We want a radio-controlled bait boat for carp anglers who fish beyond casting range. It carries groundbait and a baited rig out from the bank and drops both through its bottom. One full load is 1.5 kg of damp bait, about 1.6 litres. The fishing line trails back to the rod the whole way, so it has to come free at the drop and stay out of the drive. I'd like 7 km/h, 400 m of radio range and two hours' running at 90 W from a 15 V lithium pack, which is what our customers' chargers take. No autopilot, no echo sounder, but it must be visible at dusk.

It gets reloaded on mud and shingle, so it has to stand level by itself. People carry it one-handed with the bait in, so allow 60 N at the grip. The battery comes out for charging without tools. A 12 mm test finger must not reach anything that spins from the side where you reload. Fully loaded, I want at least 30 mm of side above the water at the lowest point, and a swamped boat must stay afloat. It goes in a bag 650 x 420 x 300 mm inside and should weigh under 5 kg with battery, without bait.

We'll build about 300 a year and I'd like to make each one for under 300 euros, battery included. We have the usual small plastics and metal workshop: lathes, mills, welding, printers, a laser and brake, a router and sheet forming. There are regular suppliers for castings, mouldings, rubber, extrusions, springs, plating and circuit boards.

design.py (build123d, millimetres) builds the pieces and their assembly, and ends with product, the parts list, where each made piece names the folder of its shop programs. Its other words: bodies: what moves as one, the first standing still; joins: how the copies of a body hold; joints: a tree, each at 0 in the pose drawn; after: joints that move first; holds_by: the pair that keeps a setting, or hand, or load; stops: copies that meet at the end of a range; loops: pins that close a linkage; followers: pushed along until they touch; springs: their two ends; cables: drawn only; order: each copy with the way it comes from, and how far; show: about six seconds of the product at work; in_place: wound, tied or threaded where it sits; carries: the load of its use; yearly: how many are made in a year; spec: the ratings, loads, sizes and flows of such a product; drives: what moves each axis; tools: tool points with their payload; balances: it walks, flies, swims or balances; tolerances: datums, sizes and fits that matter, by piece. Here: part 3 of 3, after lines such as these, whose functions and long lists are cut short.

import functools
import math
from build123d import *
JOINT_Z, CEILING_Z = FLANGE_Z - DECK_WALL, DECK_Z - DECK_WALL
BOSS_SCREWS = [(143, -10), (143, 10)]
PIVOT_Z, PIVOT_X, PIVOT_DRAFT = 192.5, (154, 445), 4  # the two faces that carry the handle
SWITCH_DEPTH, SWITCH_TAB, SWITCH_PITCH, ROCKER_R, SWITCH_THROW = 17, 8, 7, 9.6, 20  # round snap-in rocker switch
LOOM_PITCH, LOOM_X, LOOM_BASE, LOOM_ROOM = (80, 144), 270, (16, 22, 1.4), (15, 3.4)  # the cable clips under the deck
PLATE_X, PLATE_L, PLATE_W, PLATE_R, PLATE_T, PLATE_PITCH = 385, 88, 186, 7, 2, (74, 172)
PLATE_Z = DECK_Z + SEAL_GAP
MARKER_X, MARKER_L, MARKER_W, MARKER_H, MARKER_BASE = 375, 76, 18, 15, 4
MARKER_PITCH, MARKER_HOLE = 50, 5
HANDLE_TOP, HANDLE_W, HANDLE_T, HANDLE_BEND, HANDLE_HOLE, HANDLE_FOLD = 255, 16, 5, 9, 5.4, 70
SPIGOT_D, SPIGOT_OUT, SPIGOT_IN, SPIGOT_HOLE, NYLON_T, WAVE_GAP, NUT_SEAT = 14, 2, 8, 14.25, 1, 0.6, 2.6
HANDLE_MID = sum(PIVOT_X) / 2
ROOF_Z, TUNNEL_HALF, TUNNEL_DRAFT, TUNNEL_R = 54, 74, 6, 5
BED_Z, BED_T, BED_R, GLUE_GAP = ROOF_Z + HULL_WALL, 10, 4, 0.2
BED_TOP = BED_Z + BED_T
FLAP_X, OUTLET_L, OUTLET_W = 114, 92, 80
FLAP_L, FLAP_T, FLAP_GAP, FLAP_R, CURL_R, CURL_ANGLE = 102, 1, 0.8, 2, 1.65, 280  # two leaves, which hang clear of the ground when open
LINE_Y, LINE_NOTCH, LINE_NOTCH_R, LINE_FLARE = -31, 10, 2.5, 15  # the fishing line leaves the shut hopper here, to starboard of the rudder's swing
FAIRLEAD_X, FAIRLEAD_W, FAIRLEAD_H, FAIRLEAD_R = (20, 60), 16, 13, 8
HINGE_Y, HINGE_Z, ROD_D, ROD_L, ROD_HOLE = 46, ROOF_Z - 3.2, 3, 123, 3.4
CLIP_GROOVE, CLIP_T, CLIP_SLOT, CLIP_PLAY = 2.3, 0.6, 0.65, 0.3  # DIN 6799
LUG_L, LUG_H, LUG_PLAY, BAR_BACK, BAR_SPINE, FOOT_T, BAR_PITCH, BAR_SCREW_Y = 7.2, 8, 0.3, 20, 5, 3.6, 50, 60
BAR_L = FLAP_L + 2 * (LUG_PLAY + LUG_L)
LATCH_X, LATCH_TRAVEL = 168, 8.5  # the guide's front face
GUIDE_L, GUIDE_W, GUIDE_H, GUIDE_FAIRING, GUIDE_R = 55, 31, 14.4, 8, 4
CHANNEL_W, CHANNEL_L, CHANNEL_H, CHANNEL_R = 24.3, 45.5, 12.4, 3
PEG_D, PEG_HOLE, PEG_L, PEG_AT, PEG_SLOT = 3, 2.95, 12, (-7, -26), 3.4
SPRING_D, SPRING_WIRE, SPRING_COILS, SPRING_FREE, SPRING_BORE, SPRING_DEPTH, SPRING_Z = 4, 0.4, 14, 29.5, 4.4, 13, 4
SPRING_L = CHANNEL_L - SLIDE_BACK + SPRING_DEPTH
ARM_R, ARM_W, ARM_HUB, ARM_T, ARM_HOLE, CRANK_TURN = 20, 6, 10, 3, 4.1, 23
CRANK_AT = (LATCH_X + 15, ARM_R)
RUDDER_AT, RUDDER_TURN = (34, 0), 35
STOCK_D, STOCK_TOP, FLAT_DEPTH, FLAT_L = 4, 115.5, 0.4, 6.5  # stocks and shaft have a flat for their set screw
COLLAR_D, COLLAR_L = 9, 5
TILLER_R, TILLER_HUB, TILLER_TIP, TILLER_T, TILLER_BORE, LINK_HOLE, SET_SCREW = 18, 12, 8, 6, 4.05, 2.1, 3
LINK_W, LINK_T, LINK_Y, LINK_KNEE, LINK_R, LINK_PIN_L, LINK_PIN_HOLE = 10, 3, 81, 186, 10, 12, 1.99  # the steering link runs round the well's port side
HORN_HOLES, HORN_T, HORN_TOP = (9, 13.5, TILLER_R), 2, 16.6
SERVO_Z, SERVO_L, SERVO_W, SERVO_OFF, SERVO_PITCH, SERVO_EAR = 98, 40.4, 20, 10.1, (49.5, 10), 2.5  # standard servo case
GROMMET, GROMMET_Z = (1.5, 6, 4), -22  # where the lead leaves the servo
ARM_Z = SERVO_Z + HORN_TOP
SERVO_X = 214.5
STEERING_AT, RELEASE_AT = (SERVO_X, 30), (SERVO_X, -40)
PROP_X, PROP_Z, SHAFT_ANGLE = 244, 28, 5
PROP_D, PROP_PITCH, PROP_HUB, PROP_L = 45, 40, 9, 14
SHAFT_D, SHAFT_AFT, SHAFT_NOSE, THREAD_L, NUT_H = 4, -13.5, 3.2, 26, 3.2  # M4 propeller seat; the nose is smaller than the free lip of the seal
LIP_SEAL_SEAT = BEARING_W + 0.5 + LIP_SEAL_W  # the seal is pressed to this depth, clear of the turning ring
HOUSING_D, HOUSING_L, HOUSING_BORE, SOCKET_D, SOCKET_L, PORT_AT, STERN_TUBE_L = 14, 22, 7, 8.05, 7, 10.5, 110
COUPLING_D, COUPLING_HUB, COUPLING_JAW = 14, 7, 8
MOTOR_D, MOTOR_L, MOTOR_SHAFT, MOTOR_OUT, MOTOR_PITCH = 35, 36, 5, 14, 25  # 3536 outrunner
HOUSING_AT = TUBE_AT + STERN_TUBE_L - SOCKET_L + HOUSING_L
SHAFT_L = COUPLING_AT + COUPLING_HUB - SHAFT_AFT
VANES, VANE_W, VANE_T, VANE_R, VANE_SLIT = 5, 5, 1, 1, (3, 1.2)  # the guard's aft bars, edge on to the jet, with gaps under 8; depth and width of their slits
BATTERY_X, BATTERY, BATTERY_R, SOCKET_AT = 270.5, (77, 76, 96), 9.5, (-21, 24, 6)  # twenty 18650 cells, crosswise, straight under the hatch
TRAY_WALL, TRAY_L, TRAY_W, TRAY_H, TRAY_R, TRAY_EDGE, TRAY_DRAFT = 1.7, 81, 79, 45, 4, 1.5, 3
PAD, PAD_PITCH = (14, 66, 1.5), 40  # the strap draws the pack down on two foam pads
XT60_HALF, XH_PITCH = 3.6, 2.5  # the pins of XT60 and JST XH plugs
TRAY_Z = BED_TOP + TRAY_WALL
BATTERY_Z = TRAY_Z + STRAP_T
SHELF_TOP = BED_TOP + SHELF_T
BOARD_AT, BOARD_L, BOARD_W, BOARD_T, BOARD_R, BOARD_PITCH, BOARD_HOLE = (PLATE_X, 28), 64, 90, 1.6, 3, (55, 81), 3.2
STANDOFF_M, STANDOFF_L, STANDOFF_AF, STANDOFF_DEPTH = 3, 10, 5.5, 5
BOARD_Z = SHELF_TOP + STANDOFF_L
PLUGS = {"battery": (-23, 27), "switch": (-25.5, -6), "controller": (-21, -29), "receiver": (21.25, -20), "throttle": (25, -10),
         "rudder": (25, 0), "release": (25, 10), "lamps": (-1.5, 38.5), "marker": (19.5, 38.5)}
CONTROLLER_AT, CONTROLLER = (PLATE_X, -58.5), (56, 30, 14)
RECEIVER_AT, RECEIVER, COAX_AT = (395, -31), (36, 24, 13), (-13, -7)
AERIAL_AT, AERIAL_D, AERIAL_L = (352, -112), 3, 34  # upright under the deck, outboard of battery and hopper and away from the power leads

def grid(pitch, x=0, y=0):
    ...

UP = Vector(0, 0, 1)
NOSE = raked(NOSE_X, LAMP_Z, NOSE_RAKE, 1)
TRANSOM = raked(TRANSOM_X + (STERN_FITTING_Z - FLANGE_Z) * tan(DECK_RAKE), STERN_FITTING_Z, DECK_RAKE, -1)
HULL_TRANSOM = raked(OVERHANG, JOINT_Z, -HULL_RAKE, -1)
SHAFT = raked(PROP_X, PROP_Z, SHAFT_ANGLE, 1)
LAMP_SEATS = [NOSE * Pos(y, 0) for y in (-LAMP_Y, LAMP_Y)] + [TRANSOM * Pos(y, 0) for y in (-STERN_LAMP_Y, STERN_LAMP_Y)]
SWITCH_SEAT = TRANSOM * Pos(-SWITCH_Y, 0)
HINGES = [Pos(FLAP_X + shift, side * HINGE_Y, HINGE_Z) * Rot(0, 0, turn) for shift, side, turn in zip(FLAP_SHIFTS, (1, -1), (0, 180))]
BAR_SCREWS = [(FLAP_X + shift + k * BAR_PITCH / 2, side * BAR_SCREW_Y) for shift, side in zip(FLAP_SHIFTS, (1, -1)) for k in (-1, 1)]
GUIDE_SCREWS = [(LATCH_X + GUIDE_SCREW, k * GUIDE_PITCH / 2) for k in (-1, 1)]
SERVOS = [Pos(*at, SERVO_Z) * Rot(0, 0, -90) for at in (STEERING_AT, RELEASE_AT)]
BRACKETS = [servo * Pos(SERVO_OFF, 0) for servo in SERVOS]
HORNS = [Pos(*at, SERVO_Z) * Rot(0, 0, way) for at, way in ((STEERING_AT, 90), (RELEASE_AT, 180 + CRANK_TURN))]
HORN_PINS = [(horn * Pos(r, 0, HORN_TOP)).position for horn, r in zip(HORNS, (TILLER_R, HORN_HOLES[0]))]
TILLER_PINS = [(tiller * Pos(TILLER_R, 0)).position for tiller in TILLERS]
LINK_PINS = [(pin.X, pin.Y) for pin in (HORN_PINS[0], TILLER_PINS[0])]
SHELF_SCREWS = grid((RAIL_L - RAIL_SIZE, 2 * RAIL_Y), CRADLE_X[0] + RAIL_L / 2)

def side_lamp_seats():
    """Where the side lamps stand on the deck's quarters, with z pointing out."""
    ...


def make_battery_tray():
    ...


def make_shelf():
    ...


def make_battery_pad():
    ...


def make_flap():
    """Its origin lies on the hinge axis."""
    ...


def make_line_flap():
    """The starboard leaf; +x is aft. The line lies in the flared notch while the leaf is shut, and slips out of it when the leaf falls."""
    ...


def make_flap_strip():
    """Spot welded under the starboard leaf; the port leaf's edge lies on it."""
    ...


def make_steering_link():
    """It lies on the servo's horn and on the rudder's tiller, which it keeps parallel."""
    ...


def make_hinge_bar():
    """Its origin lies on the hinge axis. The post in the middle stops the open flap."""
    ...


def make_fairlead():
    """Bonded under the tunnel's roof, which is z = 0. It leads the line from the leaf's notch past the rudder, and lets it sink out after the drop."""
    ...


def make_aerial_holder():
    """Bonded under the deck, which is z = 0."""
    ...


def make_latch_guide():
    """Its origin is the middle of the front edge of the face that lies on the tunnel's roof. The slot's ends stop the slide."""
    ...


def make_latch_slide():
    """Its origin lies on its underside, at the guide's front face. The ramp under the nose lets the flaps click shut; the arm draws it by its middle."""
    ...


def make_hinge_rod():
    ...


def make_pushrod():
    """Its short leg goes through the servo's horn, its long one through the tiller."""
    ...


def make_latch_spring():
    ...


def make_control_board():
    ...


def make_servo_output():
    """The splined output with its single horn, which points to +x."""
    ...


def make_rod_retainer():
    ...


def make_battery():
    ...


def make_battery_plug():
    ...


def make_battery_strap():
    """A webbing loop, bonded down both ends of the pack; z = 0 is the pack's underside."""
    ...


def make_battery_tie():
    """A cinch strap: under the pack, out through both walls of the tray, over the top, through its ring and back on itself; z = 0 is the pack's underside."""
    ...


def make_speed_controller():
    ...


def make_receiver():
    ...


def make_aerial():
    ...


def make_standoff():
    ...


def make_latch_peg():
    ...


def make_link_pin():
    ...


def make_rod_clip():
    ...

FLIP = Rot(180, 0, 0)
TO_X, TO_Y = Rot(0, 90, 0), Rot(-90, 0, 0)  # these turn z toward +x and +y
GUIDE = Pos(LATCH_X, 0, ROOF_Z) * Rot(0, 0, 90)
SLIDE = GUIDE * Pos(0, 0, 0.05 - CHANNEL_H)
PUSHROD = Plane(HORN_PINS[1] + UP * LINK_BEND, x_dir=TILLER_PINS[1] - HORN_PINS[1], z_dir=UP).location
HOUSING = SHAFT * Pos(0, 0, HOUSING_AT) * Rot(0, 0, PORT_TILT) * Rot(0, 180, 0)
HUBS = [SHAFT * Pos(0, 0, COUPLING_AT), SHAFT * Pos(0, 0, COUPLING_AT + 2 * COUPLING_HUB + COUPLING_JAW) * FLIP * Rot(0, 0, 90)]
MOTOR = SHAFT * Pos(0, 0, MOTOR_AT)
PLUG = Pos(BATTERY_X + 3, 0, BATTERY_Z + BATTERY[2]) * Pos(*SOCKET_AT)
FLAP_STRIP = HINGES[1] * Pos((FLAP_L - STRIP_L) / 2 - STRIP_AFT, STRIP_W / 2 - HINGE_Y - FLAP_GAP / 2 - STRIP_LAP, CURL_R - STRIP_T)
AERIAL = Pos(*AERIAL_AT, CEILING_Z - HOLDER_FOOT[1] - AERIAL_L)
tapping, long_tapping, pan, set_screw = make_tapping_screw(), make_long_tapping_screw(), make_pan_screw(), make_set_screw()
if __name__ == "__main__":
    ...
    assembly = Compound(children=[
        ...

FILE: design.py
        *[place * make_servo_output() for place in HORNS],  # Servo output
        *[place * Pos(x, y, SERVO_EAR) * tapping for place in BRACKETS for x, y in grid(SERVO_PITCH)],  # Tapping screw
        Pos(0, 0, ARM_Z) * make_steering_link(),  # Steering link-1
        *[Pos(*pin, ARM_Z + LINK_T - LINK_PIN_L) * make_link_pin() for pin in LINK_PINS],  # Link pin
        PUSHROD * make_pushrod(),  # Pushrod-1
        *[Pos(*pin) * Pos(0, 0, -t - 1.2) * make_rod_retainer() for pins in zip(HORN_PINS, TILLER_PINS) for pin, t in zip(pins, (HORN_T, TILLER_T))],  # Rod retainer
        HINGES[0] * make_flap(),  # Flap-1
        HINGES[1] * make_line_flap(),  # Line flap-1
        FLAP_STRIP * make_flap_strip(),  # Flap strip-1
        Pos(sum(FAIRLEAD_X) / 2, LINE_Y, ROOF_Z) * make_fairlead(),  # Fairlead-1
        *[hinge * make_hinge_bar() for hinge in HINGES],  # Hinge bar
        *[hinge * Pos(-ROD_L / 2, 0, 0) * TO_X * make_hinge_rod() for hinge in HINGES],  # Hinge rod
        *[hinge * Pos(k * (BAR_L / 2 + CLIP_PLAY + CLIP_SLOT / 2) - CLIP_T / 2, 0, 0) * TO_X * Rot(0, 0, 180) * make_rod_clip() for hinge in HINGES for k in (-1, 1)],  # Rod clip
        GUIDE * make_latch_guide(),  # Latch guide-1
        SLIDE * make_latch_slide(),  # Latch slide-1
        GUIDE * Pos(*PEG_AT, -GUIDE_H) * make_latch_peg(),  # Latch peg-1
        SLIDE * Pos(0, -CHANNEL_L, SPRING_Z) * TO_Y * make_latch_spring(),  # Latch spring-1
        *[Pos(x, y, ROOF_Z - FOOT_T) * FLIP * long_tapping for x, y in BAR_SCREWS + GUIDE_SCREWS],  # Long tapping screw
        Pos(BATTERY_X, 0, TRAY_Z + TRAY_H) * FLIP * make_battery_tray(),  # Battery tray-1
        *[Pos(BATTERY_X + k * PAD_PITCH / 2, 0, TRAY_Z) * make_battery_pad() for k in (-1, 1)],  # Battery pad
        Pos(BATTERY_X, 0, BATTERY_Z) * make_battery(),  # Battery-1
        Pos(BATTERY_X, 0, BATTERY_Z) * make_battery_strap(),  # Battery strap-1
        Pos(BATTERY_X, 0, BATTERY_Z) * make_battery_tie(),  # Battery tie-1
        PLUG * make_battery_plug(),  # Battery plug-1
        Pos(0, 0, BED_TOP) * make_shelf(),  # Shelf-1
        *[Pos(x, y, SHELF_TOP) * tapping for x, y in SHELF_SCREWS],  # Tapping screw
        *[Pos(x, y, CEILING_Z) * FLIP * tapping for x, y in BOSS_SCREWS],  # Tapping screw
        *[Pos(x, y, SHELF_TOP) * make_standoff() for x, y in grid(BOARD_PITCH, *BOARD_AT)],  # Standoff
        *[Pos(x, y, BED_TOP) * FLIP * pan for x, y in grid(BOARD_PITCH, *BOARD_AT)],  # Pan screw
        Pos(*BOARD_AT, BOARD_Z) * make_control_board(),  # Control board-1
        *[Pos(x, y, BOARD_Z + BOARD_T) * pan for x, y in grid(BOARD_PITCH, *BOARD_AT)],  # Pan screw
        Pos(*CONTROLLER_AT, SHELF_TOP) * make_speed_controller(),  # Speed controller-1
        Pos(*RECEIVER_AT, SHELF_TOP) * make_receiver(),  # Receiver-1
        Pos(*AERIAL_AT, CEILING_Z) * make_aerial_holder(),  # Aerial holder-1
        AERIAL * make_aerial(),  # Aerial-1
    ])


# ================================================================ the product
def copies(name, *numbers):
    return [f"{name}-{n}" for n in numbers]


def made(name, material, finish):
    return {name: {"folder": name.lower().replace(" ", "_"), "material": material, "finish": finish}}


def unit(what, material, finish, grams, *threads):
    return {"bought": what, "material": material, "finish": finish, "grams": grams, **({"threads": list(threads)} if threads else {})}


def stainless(what, grade="304"):
    return {"bought": what, "material": f"stainless steel {grade}", "finish": "stainless steel"}


def thread(d, pitch, start, end, male=False):
    return {"male": male, "d": d, "pitch": pitch, "from": list(start), "to": list(end)}


def put(names, way=None, travel=30):
    return {"put": [names] if isinstance(names, str) else names, **({"from": list(way), "travel": travel} if way else {})}


def along(place, z=0.0):
    """The point z along a place's axis."""
    return tuple((place * Pos(0, 0, z)).position)


def out_of(place, sign=1):
    return tuple(place.z_axis.direction * sign)


def cable(d, finish, *points):
    """A cable on the frame; at each point it runs midway between the directions of the legs before and after it."""
    p = [Vector(point) for point in points]
    ways = [((p[min(k + 1, len(p) - 1)] - p[k]).normalized() if k + 1 < len(p) else Vector()) + ((p[k] - p[k - 1]).normalized() if k else Vector()) for k in range(len(p))]
    return {"d": d, "finish": finish, "through": [["frame", list(a), list(w.normalized())] for a, w in zip(p, ways)]}


def plug(name, dx=0.0, dy=0.0, rise=26):
    """The last two points of a cable that comes down into a plug on the board."""
    x, y = BOARD_AT[0] + PLUGS[name][0] + dx, BOARD_AT[1] + PLUGS[name][1] + dy
    return (x, y, BOARD_Z + rise), (x, y, BOARD_Z + BOARD_T)

def leads(colours, root, spread, way, name, dx=0.0):
    """Single leads that leave side by side along the points of root, run as a ribbon along way, and end on the pins of a plug."""
    ranks = [k - (len(colours) - 1) / 2 for k in range(len(colours))]
    return [cable(1.2, f"{colour} rubber", *[Vector(*p) + Vector(*spread) * k for p in root], *[Vector(*p) + UP * 1.3 * k for p in way], *plug(name, dx - k * XH_PITCH))
            for colour, k in zip(colours, ranks)]


def clipped(side, out):
    """The way of a lead through both clips of one side, so far outboard of their middles."""
    z = CEILING_Z - LOOM_BASE[2] - LOOM_ROOM[1] / 2
    return [(LOOM_X + k * LOOM_PITCH[0] / 2 + dx, side * (LOOM_PITCH[1] / 2 + out), z) for k in (-1, 1) for dx in (-20, -9, 9, 20)]


def stern_lead(side):
    """From a stern lamp under the well's overhang to the clips."""
    way = ((32, 78, 146), (44, 84, 134), (80, 86, 130), (150, 86, 131), (172, 84, 140), (190, 72, 166))
    return [along(LAMP_SEATS[2 + (side < 0)], -10), *[(x, side * y, z) for x, y, z in way], *clipped(side, -4)]


def side_lead(side):
    way = ((120, 122, 148), (164, 108, 150), (183, 84, 164))
    return [*[along(side_lamp_seats()[side > 0], z) for z in (GLUE_GAP / 2 - 10, -20)], *[(x, side * y, z) for x, y, z in way], *clipped(side, 5.6)]


def servo_lead(k, *outs):
    """The points of a servo's lead so far out of its grommet."""
    return [along(SERVOS[k] * Pos(SERVO_OFF - SERVO_L / 2 - GROMMET[0] - out, 0), GROMMET_Z) for out in outs]


ABOVE, BELOW, FORE, AFT, PORT, STARBOARD = (0, 0, 1), (0, 0, -1), (1, 0, 0), (-1, 0, 0), (0, 1, 0), (0, -1, 0)
AHEAD, ASTERN, SHAFT_UP = tuple(SHAFT.z_dir), tuple(-SHAFT.z_dir), tuple(SHAFT.y_dir)
OFF_TRANSOM = tuple(HULL_TRANSOM.z_dir)
MOTOR_NAME = "brushless outrunner motor 3536, 550 KV, 15 V, 15 A, shaft 5"
SERVO_NAME = "hobby servo standard 55 g, metal gears, 1 N m, with potentiometer"
COUPLING_NAME = "jaw coupling 14 x 22, bores 4 and 5, 1.2 N m"
BOW_LAMP, STERN_LAMP = "sealed LED lamp M10, white, 9 to 30 V 1.5 W", "sealed push-in LED lamp, hole 10, red, 9 to 30 V 0.5 W"
MARKER_NAME, SWITCH_NAME = "sealed LED marker lamp 76 x 18, amber, 9 to 30 V 0.5 W", "sealed round rocker switch, hole 23, on-off, 20 A 24 V DC, IP65"
LAMP_THREAD = thread(10, 1, (0, 0, 0), (0, 0, -10), male=True)
SIDE_SEATS = side_lamp_seats()
FLAPS, LEAVES = ("port flap", "starboard flap"), ("Flap-1", "Line flap-1")
GUARD_VANES = copies("Guard vane", *range(1, VANES + 1))
COAX = Pos(*RECEIVER_AT, SHELF_TOP) * Pos(*COAX_AT, RECEIVER[2])
SERVO_LEADS = ("brown", "red", "orange")
TERMINAL = [a + b for a, b in zip(BOARD_AT, PLUGS["switch"])]
CONTROLLER_END, CONTROLLER_MID = [CONTROLLER_AT[0] + k * CONTROLLER[0] / 2 for k in (-1, 1)], SHELF_TOP + 6

product = {
    "name": "RC fishing bait boat with bottom discharge",
    "yearly": 300,
    "balances": True,
    "pieces": {
        **made("Hull", "ASA", "#3d434a plastic"),
        **made("Deck", "ASA", "white plastic"),
        **made("Hopper well", "ASA", "white plastic"),
        **made("Lid", "ASA", "white plastic"),
        **made("Service plate", "ASA", "white plastic"),
        **made("Service frame", "ASA", "white plastic"),
        **made("Plate rib", "ASA", "white plastic"),
        **made("Service gasket", "foam", "white foam"),
        **made("Stern frame", "ASA", "#3d434a plastic"),
        **made("Stern gasket", "foam", "black foam"),
        **made("Stern cover", "aluminium 5052-H32", "black paint"),
        **made("Lid gasket", "foam", "white foam"),
        **made("Buoyancy block", "foam", "light blue foam"),
        **made("Battery pad", "foam", "black foam"),
        **made("Bed plate", "ABS", "light grey plastic"),
        **made("Battery tray", "ABS", "black plastic"),
        **made("Shelf", "ABS", "light grey plastic"),
        **made("Handle", "aluminium 5052-H32", "black paint"),
        **made("Handle boss", "ASA", "white plastic"),
        **made("Handle block", "ASA", "white plastic"),
        **made("Handle spigot", "ASA", "white plastic"),
        **made("Motor cradle", "ASA", "black plastic"),
        **made("Motor mount", "aluminium 5052-H32", "aluminium"),
        **made("Stern tube", "brass C360", "brass"),
        **made("Bearing housing", "brass C360", "brass"),
        **made("Thrust spacer", "brass C360", "brass"),
        **made("Propeller shaft", "stainless steel 304", "stainless steel"),
        **made("Propeller guard", "stainless steel 304", "stainless steel"),
        **made("Guard vane", "stainless steel 304", "stainless steel"),
        **made("Stock tube", "brass C360", "brass"),
        **made("Rudder stock", "stainless steel 304", "stainless steel"),
        **made("Rudder blade", "stainless steel 304", "stainless steel"),
        **made("Tiller", "aluminium 6061-T6", "aluminium"),
        **made("Steering link", "aluminium 5052-H32", "aluminium"),
        **made("Pushrod", "stainless spring steel 301", "stainless steel"),
        **made("Servo bracket", "ASA", "light grey plastic"),
        **made("Flap", "stainless steel 304", "stainless steel"),
        **made("Line flap", "stainless steel 304", "stainless steel"),
        **made("Flap strip", "stainless steel 304", "stainless steel"),
        **made("Fairlead", "ASA", "black plastic"),
        **made("Aerial holder", "ASA", "white plastic"),
        **made("Hinge bar", "ASA", "black plastic"),
        **made("Hinge rod", "stainless steel 304", "stainless steel"),
        **made("Latch guide", "acetal (POM)", "black plastic"),
        **made("Latch slide", "acetal (POM)", "white plastic"),
        **made("Latch crank", "stainless steel 304", "stainless steel"),
        **made("Latch arm", "stainless steel 304", "stainless steel"),
        **made("Latch spring", "stainless steel 304", "stainless steel"),
        **made("Control board", "FR4", "green plastic"),
        "Motor stator": unit(MOTOR_NAME, "aluminium", "black paint", 62, *[thread(3, 0.5, (k * MOTOR_PITCH / 2, 0, 0), (k * MOTOR_PITCH / 2, 0, 6)) for k in (-1, 1)]),
        "Motor rotor": unit(MOTOR_NAME, "steel", "#b5651d paint", 50),
        "Coupling shaft hub": unit(COUPLING_NAME, "aluminium", "aluminium", 3, thread(3, 0.5, (0, COUPLING_D / 2, COUPLING_HUB / 2), (0, SHAFT_D / 2, COUPLING_HUB / 2))),
        "Coupling motor hub": unit(COUPLING_NAME, "aluminium", "aluminium", 3, thread(3, 0.5, (0, COUPLING_D / 2, COUPLING_HUB / 2), (0, MOTOR_SHAFT / 2, COUPLING_HUB / 2))),
        "Coupling spider": unit(COUPLING_NAME, "TPU", "red plastic", 1),
        "Propeller": unit("model boat propeller, 3 blades, 45 x 40, anticlockwise, M4", "PA6-GF30", "black plastic", 3, thread(4, 0.7, (0, 0, -PROP_L / 2), (0, 0, PROP_L / 2))),
        "Bearing outer ring": stainless("BEARING 684", "440C"),  # with rubber seals
        "Bearing inner ring": stainless("BEARING 684", "440C"),
        "Lip seal": unit("rotary shaft seal 4 x 8 x 2, nbr", "rubber NBR", "black rubber", 0.1),
        "Stock bush": unit("flanged plain bush 4 x 5.5 x 6, flange 9.5, plastic", "filled pa6 with solid lubricant", "dark grey plastic", 0.15),
        "Shaft bush": unit("flanged plain bush 4 x 5.5 x 6, flange 9.5, for use under water", "ptfe, carbon-filled", "black plastic", 0.2),
        "O-ring": {"bought": "ORING 4x1", "material": "rubber NBR", "finish": "black rubber"},
        "Set collar": unit("set collar 4 x 9 x 5, stainless", "stainless steel 304", "stainless steel", 2, thread(3, 0.5, (COLLAR_D / 2, 0, COLLAR_L / 2), (STOCK_D / 2, 0, COLLAR_L / 2))),
        "Servo case": unit(SERVO_NAME, "pa6, glass-filled", "black plastic", 52),
        "Servo output": unit(SERVO_NAME, "pom", "white plastic", 3),
        "Rod retainer": unit("push-on retaining clip for 2 mm rod, stainless", "stainless steel 304", "stainless steel", 0.1),
        "Battery": unit("lithium-ion battery pack 4S5P, 15 V 13.5 Ah, with protection board, thermistor and XT60 socket", "lithium-ion cells in pvc", "#2a62b8 plastic", 1020),
        "Battery plug": unit("XT60 plug, 30 A", "PA6", "yellow plastic", 4),
        "Battery strap": unit("polyester webbing 20 x 250", "fabric", "black fabric", 4),
        "Battery tie": unit("hook-and-loop cinch strap 20 x 420, with ring", "fabric", "black fabric", 6),
        "Speed controller": unit("sealed brushless speed controller, reversible, 40 A, 7 to 17 V, without BEC, with programmable current limit, speed limit and stall cut-out",
                                 "aluminium", "#b02020 paint", 45),
        "Receiver": unit("radio receiver 2.4 GHz, 4 channels, 5 V, with failsafe and U.FL socket", "ABS", "black plastic", 8),
        "Aerial": unit("2.4 GHz quarter-wave aerial 3 x 34, on 150 mm of coaxial lead with U.FL plug", "PVC", "black plastic", 1),
        "Bow lamp body": unit(BOW_LAMP, "aluminium", "black paint", 6, LAMP_THREAD),
        "Bow lamp lens": unit(BOW_LAMP, "PC", "clear", 0.5),
        "Stern lamp body": unit(STERN_LAMP, "aluminium", "black paint", 6),
        "Stern lamp lens": unit(STERN_LAMP, "PC", "red plastic", 0.5),
        "Lamp nut": unit("thin panel nut M10x1, hexagon 14, 3 thick, brass", "brass", "nickel plated", 2.3, thread(10, 1, (0, 0, 0), (0, 0, 3))),
        "Marker lamp base": unit(MARKER_NAME, "ABS", "#e8650f plastic", 9, *[thread(3, 0.5, (0, k * MARKER_PITCH / 2, 0), (0, k * MARKER_PITCH / 2, 6)) for k in (-1, 1)]),
        "Marker lamp lens": unit(MARKER_NAME, "PC", "#ff7d14 plastic", 9),
        "Side lamp": unit("sealed push-in LED lamp, hole 6, white, 9 to 30 V 0.2 W", "PC", "light grey plastic", 0.6),
        "Tube potting": unit("thickened epoxy resin, 7 ml", "epoxy resin", "#d8c9a0 plastic", 8),
        "Well bead": unit("polyurethane adhesive sealant, 16 ml", "polyurethane rubber", "white plastic", 19),
        "Main switch case": unit(SWITCH_NAME, "pa6", "black plastic", 7),
        "Main switch rocker": unit(SWITCH_NAME, "pc", "black plastic", 1.5),
        "Cable clip": unit("self-adhesive cable clip 16 x 22, nylon", "pa6", "white plastic", 0.9),
        "Plate sleeve": unit("round spacer M3 x 2, bore 3.2, outside 6, nylon", "pa6", "white plastic", 0.05),
        "Standoff": unit("hexagon standoff M3 x 10, female-female, 5.5 across flats, brass", "brass", "brass", 1.76,
                         *[thread(3, 0.5, (0, 0, z), (0, 0, STANDOFF_DEPTH)) for z in (0, STANDOFF_L)]),
        "Lid magnet": {"bought": "MAGNET 12x3"},  # all magnets are epoxy coated
        "Insert": {"bought": "INSERT M3x6"},
        "Handle washer": {"bought": "NYLON M5"},
        "Sealing washer": {"bought": "NYLON M3"},
        "Wave washer": stainless("DIN137 M5"),
        "Handle bolt": stainless("ISO4017 M5x16"),
        "Handle nut": stainless("ISO7040 M5"),
        "Drive nut": stainless("ISO4032 M4"),
        "Propeller nut": stainless("ISO10511 M4"),
        "Tapping screw": stainless("TAPPING 2.9x9.5"),
        "Long tapping screw": stainless("TAPPING 2.9x13"),
        "Pan screw": stainless("ISO7045 M3x6"),  # with a nylon locking patch
        "Plate screw": stainless("ISO7045 M3x12"),
        "Cover screw": stainless("ISO7045 M3x10"),
        "Motor screw": stainless("ISO4762 M3x8"),
        "Set screw": stainless("ISO4026 M3x4"),
        "Collar screw": stainless("ISO4026 M3x3"),
        "Grease plug": stainless("ISO4026 M3x4"),
        "Latch peg": unit("pin 3 x 12 with half-length taper grooves, ISO 8745, stainless", "stainless steel 303", "stainless steel", 0.65),  # its three ridges are not drawn
        "Link pin": stainless("ISO2338 2x12"),
        "Rod clip": stainless("DIN6799 2.3"),
    },
    "bodies": {
        "frame": ["Hull-1"],
        "propeller": ["Propeller-1", "Propeller shaft-1", "Drive nut-1", "Propeller nut-1", "Motor rotor-1", "Coupling shaft hub-1", "Coupling motor hub-1", "Coupling spider-1",
                      *copies("Set screw", 1, 2), *copies("Thrust spacer", 1, 2), "Bearing inner ring-1"],
        "rudder": ["Rudder stock-1", "Rudder blade-1", "Set collar-1", "Collar screw-1", "Tiller-1", "Set screw-3"],
        "steering horn": ["Servo output-1"],
        "steering rod": ["Steering link-1", *copies("Link pin", 1, 2), *copies("Rod retainer", 1, 2)],
        "crank": ["Latch crank-1", "Latch arm-1", "Tiller-2", "Set screw-4"],
        "release horn": ["Servo output-2"],
        "release rod": ["Pushrod-1", *copies("Rod retainer", 3, 4)],
        "latch": ["Latch slide-1", "Latch peg-1"],
        "port flap": ["Flap-1"],
        "starboard flap": ["Line flap-1", "Flap strip-1"],
        "handle": ["Handle-1"],
        "rocker": ["Main switch rocker-1"],
    },
    "joins": [
        *[[name, "Hull-1", "glue"] for name in ["Deck-1", "Hopper well-1", "Bed plate-1", "Motor cradle-1", "Tube potting-1", "Stern frame-1", "Fairlead-1", *copies("Stock tube", 1, 2)]],
        *[[name, "Deck-1", "glue"] for name in ["Well bead-1", "Service frame-1", "Lid gasket-1", "Handle boss-1", "Handle spigot-1", "Handle block-1", *copies("Buoyancy block", 1, 2),
                                                "Aerial holder-1", *copies("Lid magnet", 1, 2, 3, 4), *copies("Cable clip", 1, 2, 3, 4)]],
        *[[name, "Service plate-1", "glue"] for name in copies("Plate rib", 1, 2)],
        *[[name, "Bed plate-1", "glue"] for name in ["Hopper well-1", "Battery tray-1", *copies("Stock tube", 1, 2)]],
        *[[name, "Lid-1", "glue"] for name in copies("Lid magnet", 5, 6, 7, 8)],
        *[[name, "Battery tray-1", "glue"] for name in copies("Battery pad", 1, 2)],
        *[[f"Lid magnet-{k}", f"Lid magnet-{k + 4}", "magnet"] for k in (1, 2, 3, 4)],
        *[[name, "Service frame-1", "press"] for name in copies("Insert", 1, 2, 3, 4)],  # knurled, and melted in
        *[[name, "Stern frame-1", "press"] for name in copies("Insert", 5, 6, 7, 8)],  # likewise
        *[[name, "Shelf-1", "glue"] for name in ("Speed controller-1", "Receiver-1")],  # on foam tape, which is not drawn
        *[[name, "Stern tube-1", "glue"] for name in ("Bearing housing-1", "Tube potting-1")],
        ["Bearing housing-1", "Motor cradle-1", "glue"],
        *[[name, "Bearing housing-1", "press"] for name in ("Bearing outer ring-1", "Lip seal-1")],  # the seal is sold oversize, drawn as fitted
        *[[f"Stock bush-{k}", f"Stock tube-{(k + 1) // 2}", "press"] for k in (1, 2, 3, 4)],  # sold oversize, drawn as fitted
        ["Shaft bush-1", "Stern tube-1", "press"],  # likewise
        *[[f"Rod retainer-{k + 1}", rod, "clamp"] for k, rod in enumerate((*copies("Link pin", 1, 2), "Pushrod-1", "Pushrod-1"))],
        *[[name, "Steering link-1", "press"] for name in copies("Link pin", 1, 2)],
        ["Rudder blade-1", "Rudder stock-1", "weld"],  # TIG
        ["Latch arm-1", "Latch crank-1", "weld"],  # TIG
        *[[name, "Propeller guard-1", "weld"] for name in GUARD_VANES],  # TIG, at both ends
        ["Flap strip-1", "Line flap-1", "weld"],  # spot welds
        ["Drive nut-1", "Propeller shaft-1", "glue"],  # thread locker, as on the screws of the next three lines
        *[[f"Set screw-{k + 1}", hub, "glue"] for k, hub in enumerate(("Coupling shaft hub-1", "Coupling motor hub-1", *copies("Tiller", 1, 2)))],
        ["Collar screw-1", "Set collar-1", "glue"],
        *[[f"Motor screw-{k}", "Motor stator-1", "glue"] for k in (1, 2)],
        ["Grease plug-1", "Bearing housing-1", "glue"],  # thread sealant
        *[[name, "Deck-1", "glue"] for name in ["Main switch case-1", *copies("Bow lamp body", 1, 2), *copies("Stern lamp body", 1, 2), *copies("Side lamp", 1, 2)]],  # bedded in sealant
        ["Marker lamp base-1", "Service plate-1", "glue"],  # likewise
        ["Main switch case-1", "Deck-1", "snap"],
        ["Aerial-1", "Aerial holder-1", "glue"],  # silicone
        ["Well bead-1", "Hopper well-1", "glue"],
        ["Handle spigot-1", "Handle block-1", "glue"],
        ["Latch peg-1", "Latch slide-1", "press"],  # its ridges bite into the hole
        ["Battery strap-1", "Battery-1", "glue"],
        *[["Battery tie-1", name, "tie"] for name in ("Battery-1", "Battery tray-1")],
        ["Battery plug-1", "Battery-1", "press"],  # held by its sprung contacts, and pulled by hand
    ],
    "joints": [
        {"name": "propeller", "type": "hinge", "on": "frame", "moves": "propeller", "at": [PROP_X, 0, PROP_Z], "axis": ASTERN},
        {"name": "rudder", "type": "hinge", "on": "frame", "moves": "rudder", "at": [*RUDDER_AT, ROOF_Z], "axis": ABOVE, "range": [-RUDDER_TURN, RUDDER_TURN]},
        {"name": "steering servo", "type": "hinge", "on": "frame", "moves": "steering horn", "at": [*STEERING_AT, ARM_Z], "axis": ABOVE},
        {"name": "steering rod", "type": "hinge", "on": "steering horn", "moves": "steering rod", "at": tuple(HORN_PINS[0]), "axis": ABOVE},
        {"name": "release", "type": "hinge", "on": "frame", "moves": "crank", "at": [*CRANK_AT, ROOF_Z], "axis": ABOVE, "range": [0, CRANK_TURN]},
        {"name": "release servo", "type": "hinge", "on": "frame", "moves": "release horn", "at": [*RELEASE_AT, ARM_Z], "axis": ABOVE},
        {"name": "release rod", "type": "hinge", "on": "release horn", "moves": "release rod", "at": tuple(HORN_PINS[1]), "axis": ABOVE},
        {"name": "latch", "type": "slide", "on": "frame", "moves": "latch", "at": along(SLIDE, SPRING_Z), "axis": FORE, "range": [0, LATCH_TRAVEL]},
        # The starboard leaf falls first. A hand shuts both past the latch's ramp, the port leaf first.
        *[{"name": name, "type": "hinge", "on": "frame", "moves": name, "at": along(hinge), "axis": way, "range": [0, 90], "after": {"release": CRANK_TURN, **first},
           "holds_by": [leaf, "Latch slide-1"]} for name, leaf, hinge, way, first in zip(FLAPS, LEAVES, HINGES, (FORE, AFT), ({FLAPS[1]: 90}, {}))],
        {"name": "handle", "type": "hinge", "on": "frame", "moves": "handle", "at": [HANDLE_MID, 0, PIVOT_Z], "axis": FORE, "range": [-HANDLE_FOLD, HANDLE_FOLD],
         "holds_by": ["Handle washer-1", "Handle-1"]},
        {"name": "main switch", "type": "hinge", "on": "frame", "moves": "rocker", "at": along(SWITCH_SEAT), "axis": tuple(-TRANSOM.x_dir), "range": [0, SWITCH_THROW],
         "holds_by": ["Main switch rocker-1", "Main switch case-1"]},
    ],
    "loops": [
        {"between": ["steering rod", "rudder"], "at": tuple(TILLER_PINS[0]), "axis": ABOVE},
        {"between": ["release rod", "crank"], "at": tuple(TILLER_PINS[1]), "axis": ABOVE},
    ],
    "followers": [{"joint": "latch", "between": ["Latch slide-1", "Latch arm-1"], "toward": -1}],
    "stops": [
        {"joint": "latch", "at": 0, "between": ["Latch peg-1", "Latch guide-1"]},
        {"joint": "latch", "at": LATCH_TRAVEL, "between": ["Latch peg-1", "Latch guide-1"]},
        *[{"joint": name, "at": 90, "between": [LEAVES[k], f"Hinge bar-{k + 1}"]} for k, name in enumerate(FLAPS)],
        *[{"joint": "handle", "at": k * HANDLE_FOLD, "between": ["Handle-1", "Handle boss-1"]} for k in (-1, 1)],
    ],
    "springs": [{"copy": "Latch spring-1", "from": ["frame", along(SLIDE * Pos(0, -CHANNEL_L), SPRING_Z)], "to": ["latch", along(SLIDE * Pos(0, SPRING_L - CHANNEL_L), SPRING_Z)]}],
    "drives": [  # each servo turns its joint through horn, link and tiller, and the transmitter's end points set the range
        {"joint": "propeller", "by": ["Motor stator-1", "Motor rotor-1"], "rated": 0.1, "peak": 0.25, "speed": 42000, "brake": False},  # 7000 rpm
        {"joint": "rudder", "by": ["Servo case-1", "Servo output-1"], "rated": 0.33, "peak": 1, "speed": 300, "brake": False},
        {"joint": "release", "by": ["Servo case-2", "Servo output-2"], "rated": 0.66, "peak": 2, "speed": 150, "brake": False},  # 2 to 1 by horn and tiller
    ],
    "tools": [{"on": "Flap-1", "at": [FLAP_X, HINGE_Y / 2, HINGE_Z + CURL_R + FLAP_T], "payload_kg": 1.5}],
    "carries": [{"on": list(LEAVES), "newtons": 15}],
    # Rails
    #   Battery, 15 V (16.8 full): pack, XT60 plug, board J1, 25 A fuse, J2, main switch, back to J2.
    #   Motor, 8 A at full throttle and 15 A at most: from J2 through a 20 A fuse of its own to J3 and the speed controller. Only a short circuit blows it.
    #     The controller is set to 15 A and 7000 rpm. After 2 s at its current limit it cuts out, and it arms again at neutral, so a fouled screw can be backed clear.
    #   5 V, 5 A: the board's step-down converter, for receiver, both servos (4.1 A with both stalled) and the board's microcontroller.
    #   Lamps, 15 V, 0.35 A: board J8 and J9, behind a resettable fuse, switched low by two transistors.
    # Loads
    #   Motor, 8 A running and 15 A peak: three 1.5 mm2 leads from the 40 A controller, which takes channel 1 from J5.
    #   Steering servo and release servo, 2 A at stall: three leads each from J6 and J7, channels 2 and 3.
    #   Receiver: six leads to J4; channel 4 switches the lamps; a coaxial lead to the aerial. On loss of signal it stops the motor and keeps the latch shut.
    #   Bow, stern and side lamps: two-core cables to J8. Marker lamp: J9, with a loop that lets the service plate be laid aside. The main switch cuts everything.
    # The leads end at the board's sockets; the keyed plugs that are crimped on them there are not drawn
    "cables": [
        *[cable(3, colour, *[along(PLUG * Pos(x, dy)) for x in (0, 16, 36, 58)], (334, 31 + dy, 160), (354, 47 + dy, 134), *plug("battery", dy=dy))
          for colour, dy in (("red rubber", -XT60_HALF), ("black rubber", XT60_HALF))],
        *[cable(3, "red rubber", *[along(SWITCH_SEAT * Pos(0, k * SWITCH_PITCH / 2), -SWITCH_DEPTH - SWITCH_TAB - out) for out in (0, 12)], (110, 110, 142 + 2 * k), (162, 101, 146 + 2 * k),
                (184, 79, 160 + 2 * k), *clipped(1, 0.9 - 1.6 * k), (345, 69 - 2 * k, 162), (339 - 2 * k, 54, 128), (333.5 - k / 2, 26 - 3 * k, 100),
                *[(TERMINAL[0] - back, TERMINAL[1] - 2.5 * k, BOARD_Z + BOARD_T + 3) for back in (15 + k, 1)]) for k in (-1, 1)],
        *[cable(3, colour, (CONTROLLER_END[0], CONTROLLER_AT[1] + dy, CONTROLLER_MID), (CONTROLLER_END[0] - 16 + dy, CONTROLLER_AT[1] + dy + 2, CONTROLLER_MID + 3),
                (335 + dy / 2, -42, 100 - dy), (348, -18 + dy, 122 - dy), *plug("controller", dy=dy))
          for colour, dy in (("red rubber", XT60_HALF), ("black rubber", -XT60_HALF))],
        *[cable(2.5, colour, (CONTROLLER_END[1], CONTROLLER_AT[1] + k * 7, CONTROLLER_MID), (CONTROLLER_END[1] + 16, CONTROLLER_AT[1] + k * 7, CONTROLLER_MID - 1),
                (437, -52 + k * 2, 57 + k * 5), along(MOTOR * Pos(-30, k * 4), 3.5), along(MOTOR * Pos(-17, k * 4), 3.5))
          for colour, k in (("blue rubber", -1), ("yellow rubber", 0), ("black rubber", 1))],
        *leads(("black", "red", "white"), [(CONTROLLER_END[1] - 4, CONTROLLER_AT[1] + 8, SHELF_TOP + CONTROLLER[2] + z) for z in (0, 14)], (-1.4, 0, 0), [(412, -34, 120), (411, 2, 122)], "throttle"),
        *leads(("black", "red", "white", "orange", "yellow", "blue"), [(RECEIVER_AT[0] + 12, RECEIVER_AT[1], SHELF_TOP + RECEIVER[2] + z) for z in (-3, 14)], (0, -XH_PITCH, 0),
               [(406, -20, 112), (406, -2, 114)], "receiver"),
        cable(1.2, "grey rubber", along(COAX, 2), along(COAX, 14), (378, -58, 110), (366, -92, 112), along(AERIAL, -18), along(AERIAL)),
        *leads(SERVO_LEADS, servo_lead(0, 0, 10), (1.3, 0, 0), [(228, 62, 80), (300, 60, 96), (360, 32, 124), (396, 28, 122)], "rudder"),
        *leads(SERVO_LEADS, [*servo_lead(1, 0, 8), (SERVO_X, -15, 84), (SERVO_X, -15, 116)], (1.3, 0, 0), [(222, -34, 130), (240, -50, 130), (322, -48, 128), (356, -12, 136), (398, 31, 130)], "release"),
        *[cable(2.4, "black rubber", along(seat, -10), along(seat, -22), (480, 29 + k * 8, 154), (426, 54 + k * 3, 136), *plug("lamps", dx=10 - k * XH_PITCH)) for seat, k in zip(LAMP_SEATS[:2], (-1, 1))],
        cable(2.4, "black rubber", (MARKER_X, 0, PLATE_Z + PLATE_T + 2), (MARKER_X, 0, 172), (370, -22, 152), (372, -58, 140), (394, -66, 140), (404, -40, 146), (402, 10, 146), (404, 56, 134), *plug("marker")),
        cable(2.4, "black rubber", *stern_lead(1), (352, 68, 164), (378, 67, 138), *plug("lamps", dx=2.5)),
        cable(2.4, "black rubber", *stern_lead(-1), (346, -60, 165), (358, -10, 156), (374, 50, 140), *plug("lamps", dx=-2.5)),
        cable(2.4, "black rubber", *side_lead(1), (350, 78, 164), (370, 74, 134), *plug("lamps", dx=-7.5)),
        cable(2.4, "black rubber", *side_lead(-1), (350, -70, 163), (363, -10, 151), (368, 50, 132), *plug("lamps", dx=-12.5)),
    ],
    "order": [
        put("Hull-1"),
        {"group": "stern frame", "steps": [put("Stern frame-1"), put(copies("Insert", 5, 6, 7, 8), OFF_TRANSOM, 12)]},
        put("@stern frame", OFF_TRANSOM, 20),
        put("Fairlead-1", BELOW, 60),
        put("Motor cradle-1", ABOVE, 135),
        {"group": "bearing", "steps": [
            put("Bearing housing-1"),
            put("Lip seal-1", AHEAD, 15),
            put(["Bearing outer ring-1", "Bearing inner ring-1"], AHEAD, 15),
            put("Grease plug-1", out_of(HOUSING * TO_Y), 10)]},
        {"put": ["@bearing"], "path": [tuple(SHAFT.z_dir * 12), [0, 0, 105]]},
        {"group": "stern tube", "steps": [put("Stern tube-1"), put("Shaft bush-1", ASTERN, 15)]},
        put("@stern tube", ASTERN, STERN_TUBE_L),
        {"group": "shaft", "steps": [
            put("Propeller shaft-1"),
            put("Drive nut-1", ASTERN, 30),
            put("Propeller-1", ASTERN, 30),
            put("Propeller nut-1", ASTERN, 15),
            put("Thrust spacer-1", AHEAD, SHAFT_L)]},
        put("@shaft", ASTERN, SHAFT_L - 15),
        {"put": ["Tube potting-1"], "in_place": "poured"},
        put("Thrust spacer-2", AHEAD, 15),
        {"group": "motor", "steps": [
            put("Motor mount-1"),
            put(["Motor stator-1", "Motor rotor-1"], AHEAD, 25),
            put(copies("Motor screw", 1, 2), ASTERN, 12),
            put(["Coupling shaft hub-1", "Coupling motor hub-1", "Coupling spider-1"], ASTERN, 60),
            put("Set screw-2", out_of(HUBS[1] * TO_Y), 10)]},
        {"put": ["@motor"], "path": [tuple(SHAFT.z_dir * (COUPLING_HUB + 1)), [0, 0, 120]]},
        put(copies("Tapping screw", 1, 2, 3, 4), SHAFT_UP, 15),
        put("Set screw-1", SHAFT_UP, 10),
        put("Bed plate-1", ABOVE, 80),
        put(copies("Stock tube", 1, 2), ABOVE, 60),
        put(copies("O-ring", 1, 3), ABOVE, 15),
        put(copies("O-ring", 2, 4), BELOW, 15),
        put(copies("Stock bush", 1, 3), ABOVE, 15),
        put(copies("Stock bush", 2, 4), BELOW, 15),
        {"group": "lapped leaf", "steps": [put("Line flap-1"), put("Flap strip-1", BELOW, 10)]},
        *[{"group": f"{name} and hinge", "steps": [
            put(f"Hinge bar-{k + 1}"),
            put(leaf, way, 20),
            put(f"Hinge rod-{k + 1}", AFT, ROD_L + 5),
            put(copies("Rod clip", 2 * k + 1, 2 * k + 2), BELOW, 10)]} for k, (name, leaf, way) in enumerate(zip(FLAPS, ("Flap-1", "@lapped leaf"), (STARBOARD, PORT)))],
        *[put(f"@{name} and hinge", BELOW, 70) for name in FLAPS],
        put(copies("Long tapping screw", 5, 6, 7, 8), BELOW, 15),
        {"group": "crank", "steps": [put("Latch arm-1"), put("Latch crank-1", ABOVE, 10)]},
        put("@crank", BELOW, 80),
        {"group": "slide", "steps": [put("Latch slide-1"), put("Latch peg-1", BELOW, 15), put("Latch spring-1", FORE, 25)]},
        {"group": "latch", "steps": [put("Latch guide-1"), put("@slide", ABOVE, 25)]},
        put("@latch", BELOW, 70),
        put(copies("Long tapping screw", 9, 10), BELOW, 15),
        {"group": "rudder", "steps": [put("Rudder blade-1"), put("Rudder stock-1", ABOVE, 35), put("Set collar-1", ABOVE, 80), put("Collar screw-1", PORT, 10)]},
        put("@rudder", BELOW, 80),
        {"group": "guard", "steps": [put("Propeller guard-1"), put(GUARD_VANES, AFT, 10)]},
        put("@guard", BELOW, 70),
        put(copies("Tapping screw", 5, 6, 7, 8), BELOW, 15),
        put(copies("Servo bracket", 1, 2), ABOVE, 60),
        put(copies("Long tapping screw", 1, 2, 3, 4), ABOVE, 45),
        put(["Servo case-1", "Servo output-1"], ABOVE, 40),
        put(["Servo case-2", "Servo output-2"], ABOVE, 40),
        put(copies("Tapping screw", *range(9, 17)), ABOVE, 12),
        put(copies("Tiller", 1, 2), ABOVE, 15),
        put("Set screw-3", AFT, 10),
        put("Set screw-4", PORT, 10),
        {"group": "link", "steps": [put("Steering link-1"), put(copies("Link pin", 1, 2), ABOVE, 15)]},
        put("@link", ABOVE, 20),
        put("Pushrod-1", ABOVE, 20),
        {"put": ["Rod retainer-1"], "path": [[0, 0, -7], [0, 15, 0]]},
        {"put": ["Rod retainer-2"], "path": [[0, 0, -3], [15, 0, 0], [0, 0, 30]]},
        {"put": ["Rod retainer-3"], "path": [[0, 0, -2.3], [-15, 0, 0]]},
        {"put": ["Rod retainer-4"], "path": [[0, 0, -3], [-6, -20, 0], [0, 0, 30]]},
        put("Hopper well-1", ABOVE, 80),
        put("Battery tray-1", ABOVE, 70),
        put(copies("Battery pad", 1, 2), ABOVE, 50),
        {"group": "shelf", "steps": [
            put("Shelf-1"),
            put(copies("Standoff", 1, 2, 3, 4), ABOVE, 15),
            put(copies("Pan screw", 3, 4, 5, 6), BELOW, 12),
            put(["Speed controller-1", "Receiver-1"], ABOVE, 15)]},
        put("@shelf", ABOVE, 70),
        put(copies("Tapping screw", 17, 18, 19, 20), ABOVE, 15),
        put("Control board-1", ABOVE, 40),
        put(copies("Pan screw", 7, 8, 9, 10), ABOVE, 12),
        {"group": "pack", "steps": [put("Battery-1"), put("Battery strap-1", ABOVE, 70)]},
        put("@pack", ABOVE, 70),  # it powers the test of the open hull; later it lifts straight out through the hatch, past the folded handle
        {"put": ["Battery tie-1"], "in_place": "tied"},  # threaded through the tray before the pack goes in, and cinched over it
        {"group": "service frame", "steps": [put("Service frame-1"), put(copies("Insert", 1, 2, 3, 4), ABOVE, 12)]},
        {"group": "boss", "steps": [put("Handle boss-1"), put("Handle nut-1", BELOW, 16)]},
        {"group": "spigot", "steps": [put("Handle spigot-1"), put("Handle nut-2", FORE, 12)]},
        {"group": "handle", "steps": [  # bolted up on the bench, where a straight driver reaches both heads
            put("@boss"),
            put("Handle washer-1", FORE, 15),
            put("Handle-1", FORE, 15),
            put("Wave washer-1", FORE, 10),
            put("Handle bolt-1", FORE, 20),
            put("Handle washer-2", FORE, 10),
            put("@spigot", FORE, 15),
            put("Wave washer-2", AFT, 10),
            put("Handle bolt-2", AFT, 20)]},
        {"group": "deck", "steps": [
            put("Deck-1"),
            put("@service frame", BELOW, 60),
            put(copies("Lid magnet", 1, 2, 3, 4), ABOVE, 10),
            put("Lid gasket-1", ABOVE, 20),
            {"put": ["@handle"], "path": [[-SPIGOT_IN - 2, 0, 0], [0, 0, 40]]},
            put(copies("Tapping screw", 21, 22), BELOW, 15),
            {"put": ["Handle block-1"], "path": [[7, 0, 0], [0, 0, -80]]},
            *[put([f"Bow lamp body-{k}", f"Bow lamp lens-{k}"], tuple(NOSE.z_dir), 20) for k in (1, 2)],
            *[put([f"Stern lamp body-{k}", f"Stern lamp lens-{k}"], tuple(TRANSOM.z_dir), 20) for k in (1, 2)],
            put(copies("Lamp nut", 1, 2), tuple(-NOSE.z_dir), 15),
            *[put(f"Side lamp-{k + 1}", out_of(seat), 15) for k, seat in enumerate(SIDE_SEATS)],
            put(copies("Cable clip", 1, 2, 3, 4), BELOW, 20),
            put("Aerial holder-1", BELOW, 20),
            put("Aerial-1", BELOW, 20),
            put(copies("Buoyancy block", 1, 2), BELOW, 60)]},
        {"put": ["Well bead-1"], "in_place": "poured"},
        put("@deck", ABOVE, 130),
        put(["Main switch case-1", "Main switch rocker-1"], tuple(TRANSOM.z_dir), 35),
        {"group": "service plate", "steps": [
            put("Service plate-1"),
            put(copies("Plate rib", 1, 2), BELOW, 15),
            put(["Marker lamp base-1", "Marker lamp lens-1"], ABOVE, 15),
            put(copies("Pan screw", 1, 2), BELOW, 12)]},
        {"put": ["Service gasket-1"], "path": [[0, 0, 15], [0, 190, 0]]},
        put(copies("Plate sleeve", 1, 2, 3, 4), ABOVE, 10),
        {"put": ["@service plate"], "path": [[0, 0, 15], [0, 190, 0]]},
        put(copies("Sealing washer", 1, 2, 3, 4), ABOVE, 10),
        put(copies("Plate screw", 1, 2, 3, 4), ABOVE, 15),
        put("Stern gasket-1", OFF_TRANSOM, 15),
        put(copies("Plate sleeve", 5, 6, 7, 8), OFF_TRANSOM, 15),
        put("Stern cover-1", OFF_TRANSOM, 15),  # with it off, fingers, pliers and a straight key reach retainer, tiller, upper bush and O-ring
        put(copies("Sealing washer", 5, 6, 7, 8), OFF_TRANSOM, 10),
        put(copies("Cover screw", 1, 2, 3, 4), OFF_TRANSOM, 15),
        {"put": ["Battery plug-1"], "path": [[6.5, 0, 0], [0, 0, 40]]},
        {"group": "lid", "steps": [put("Lid-1"), put(copies("Lid magnet", 5, 6, 7, 8), BELOW, 25)]},
        {"put": ["@lid"], "path": [[0, 0, 34], [0, 140, 0]]},
    ],
    "tolerances": {"Propeller shaft": {"features": [{"at": [SHAFT_D / 2, 0, HOUSING_AT - LIP_SEAL_SEAT - SHAFT_AFT], "size": "h6", "ra": 0.4}]}},
    "show": [
        {"light": True, "seconds": 0.3},
        {"move": {"propeller": 1080, "rudder": RUDDER_TURN}, "seconds": 1, "steady": True},
        {"move": {"propeller": 2160, "rudder": -RUDDER_TURN}, "seconds": 1, "steady": True},
        {"move": {"propeller": 2520, "rudder": 0}, "seconds": 0.6},
        {"move": {"release": CRANK_TURN}, "seconds": 0.4},
        *[{"move": {name: 90}, "seconds": 0.3} for name in FLAPS[::-1]],
        {"move": {"release": 0}, "seconds": 0.3},
        {"move": {"propeller": 3600, "rudder": RUDDER_TURN}, "seconds": 1, "steady": True},
        {"move": {"main switch": SWITCH_THROW, "rudder": 0}, "seconds": 0.4},
        {"light": False, "seconds": 0.1},
        {"move": {"handle": HANDLE_FOLD}, "seconds": 0.8},
    ],
    "spec": {
        "size": [580, None, HANDLE_TOP],
        "grams": 3730,
        "volts": 15, "watts": 90, "run_hours": 2, "use": "outdoor, wet",
        "loads": [{"on": "Handle-1", "newtons": 60, "way": ABOVE, "at": [HANDLE_MID, 0, HANDLE_TOP - HANDLE_T]}],
    },
}
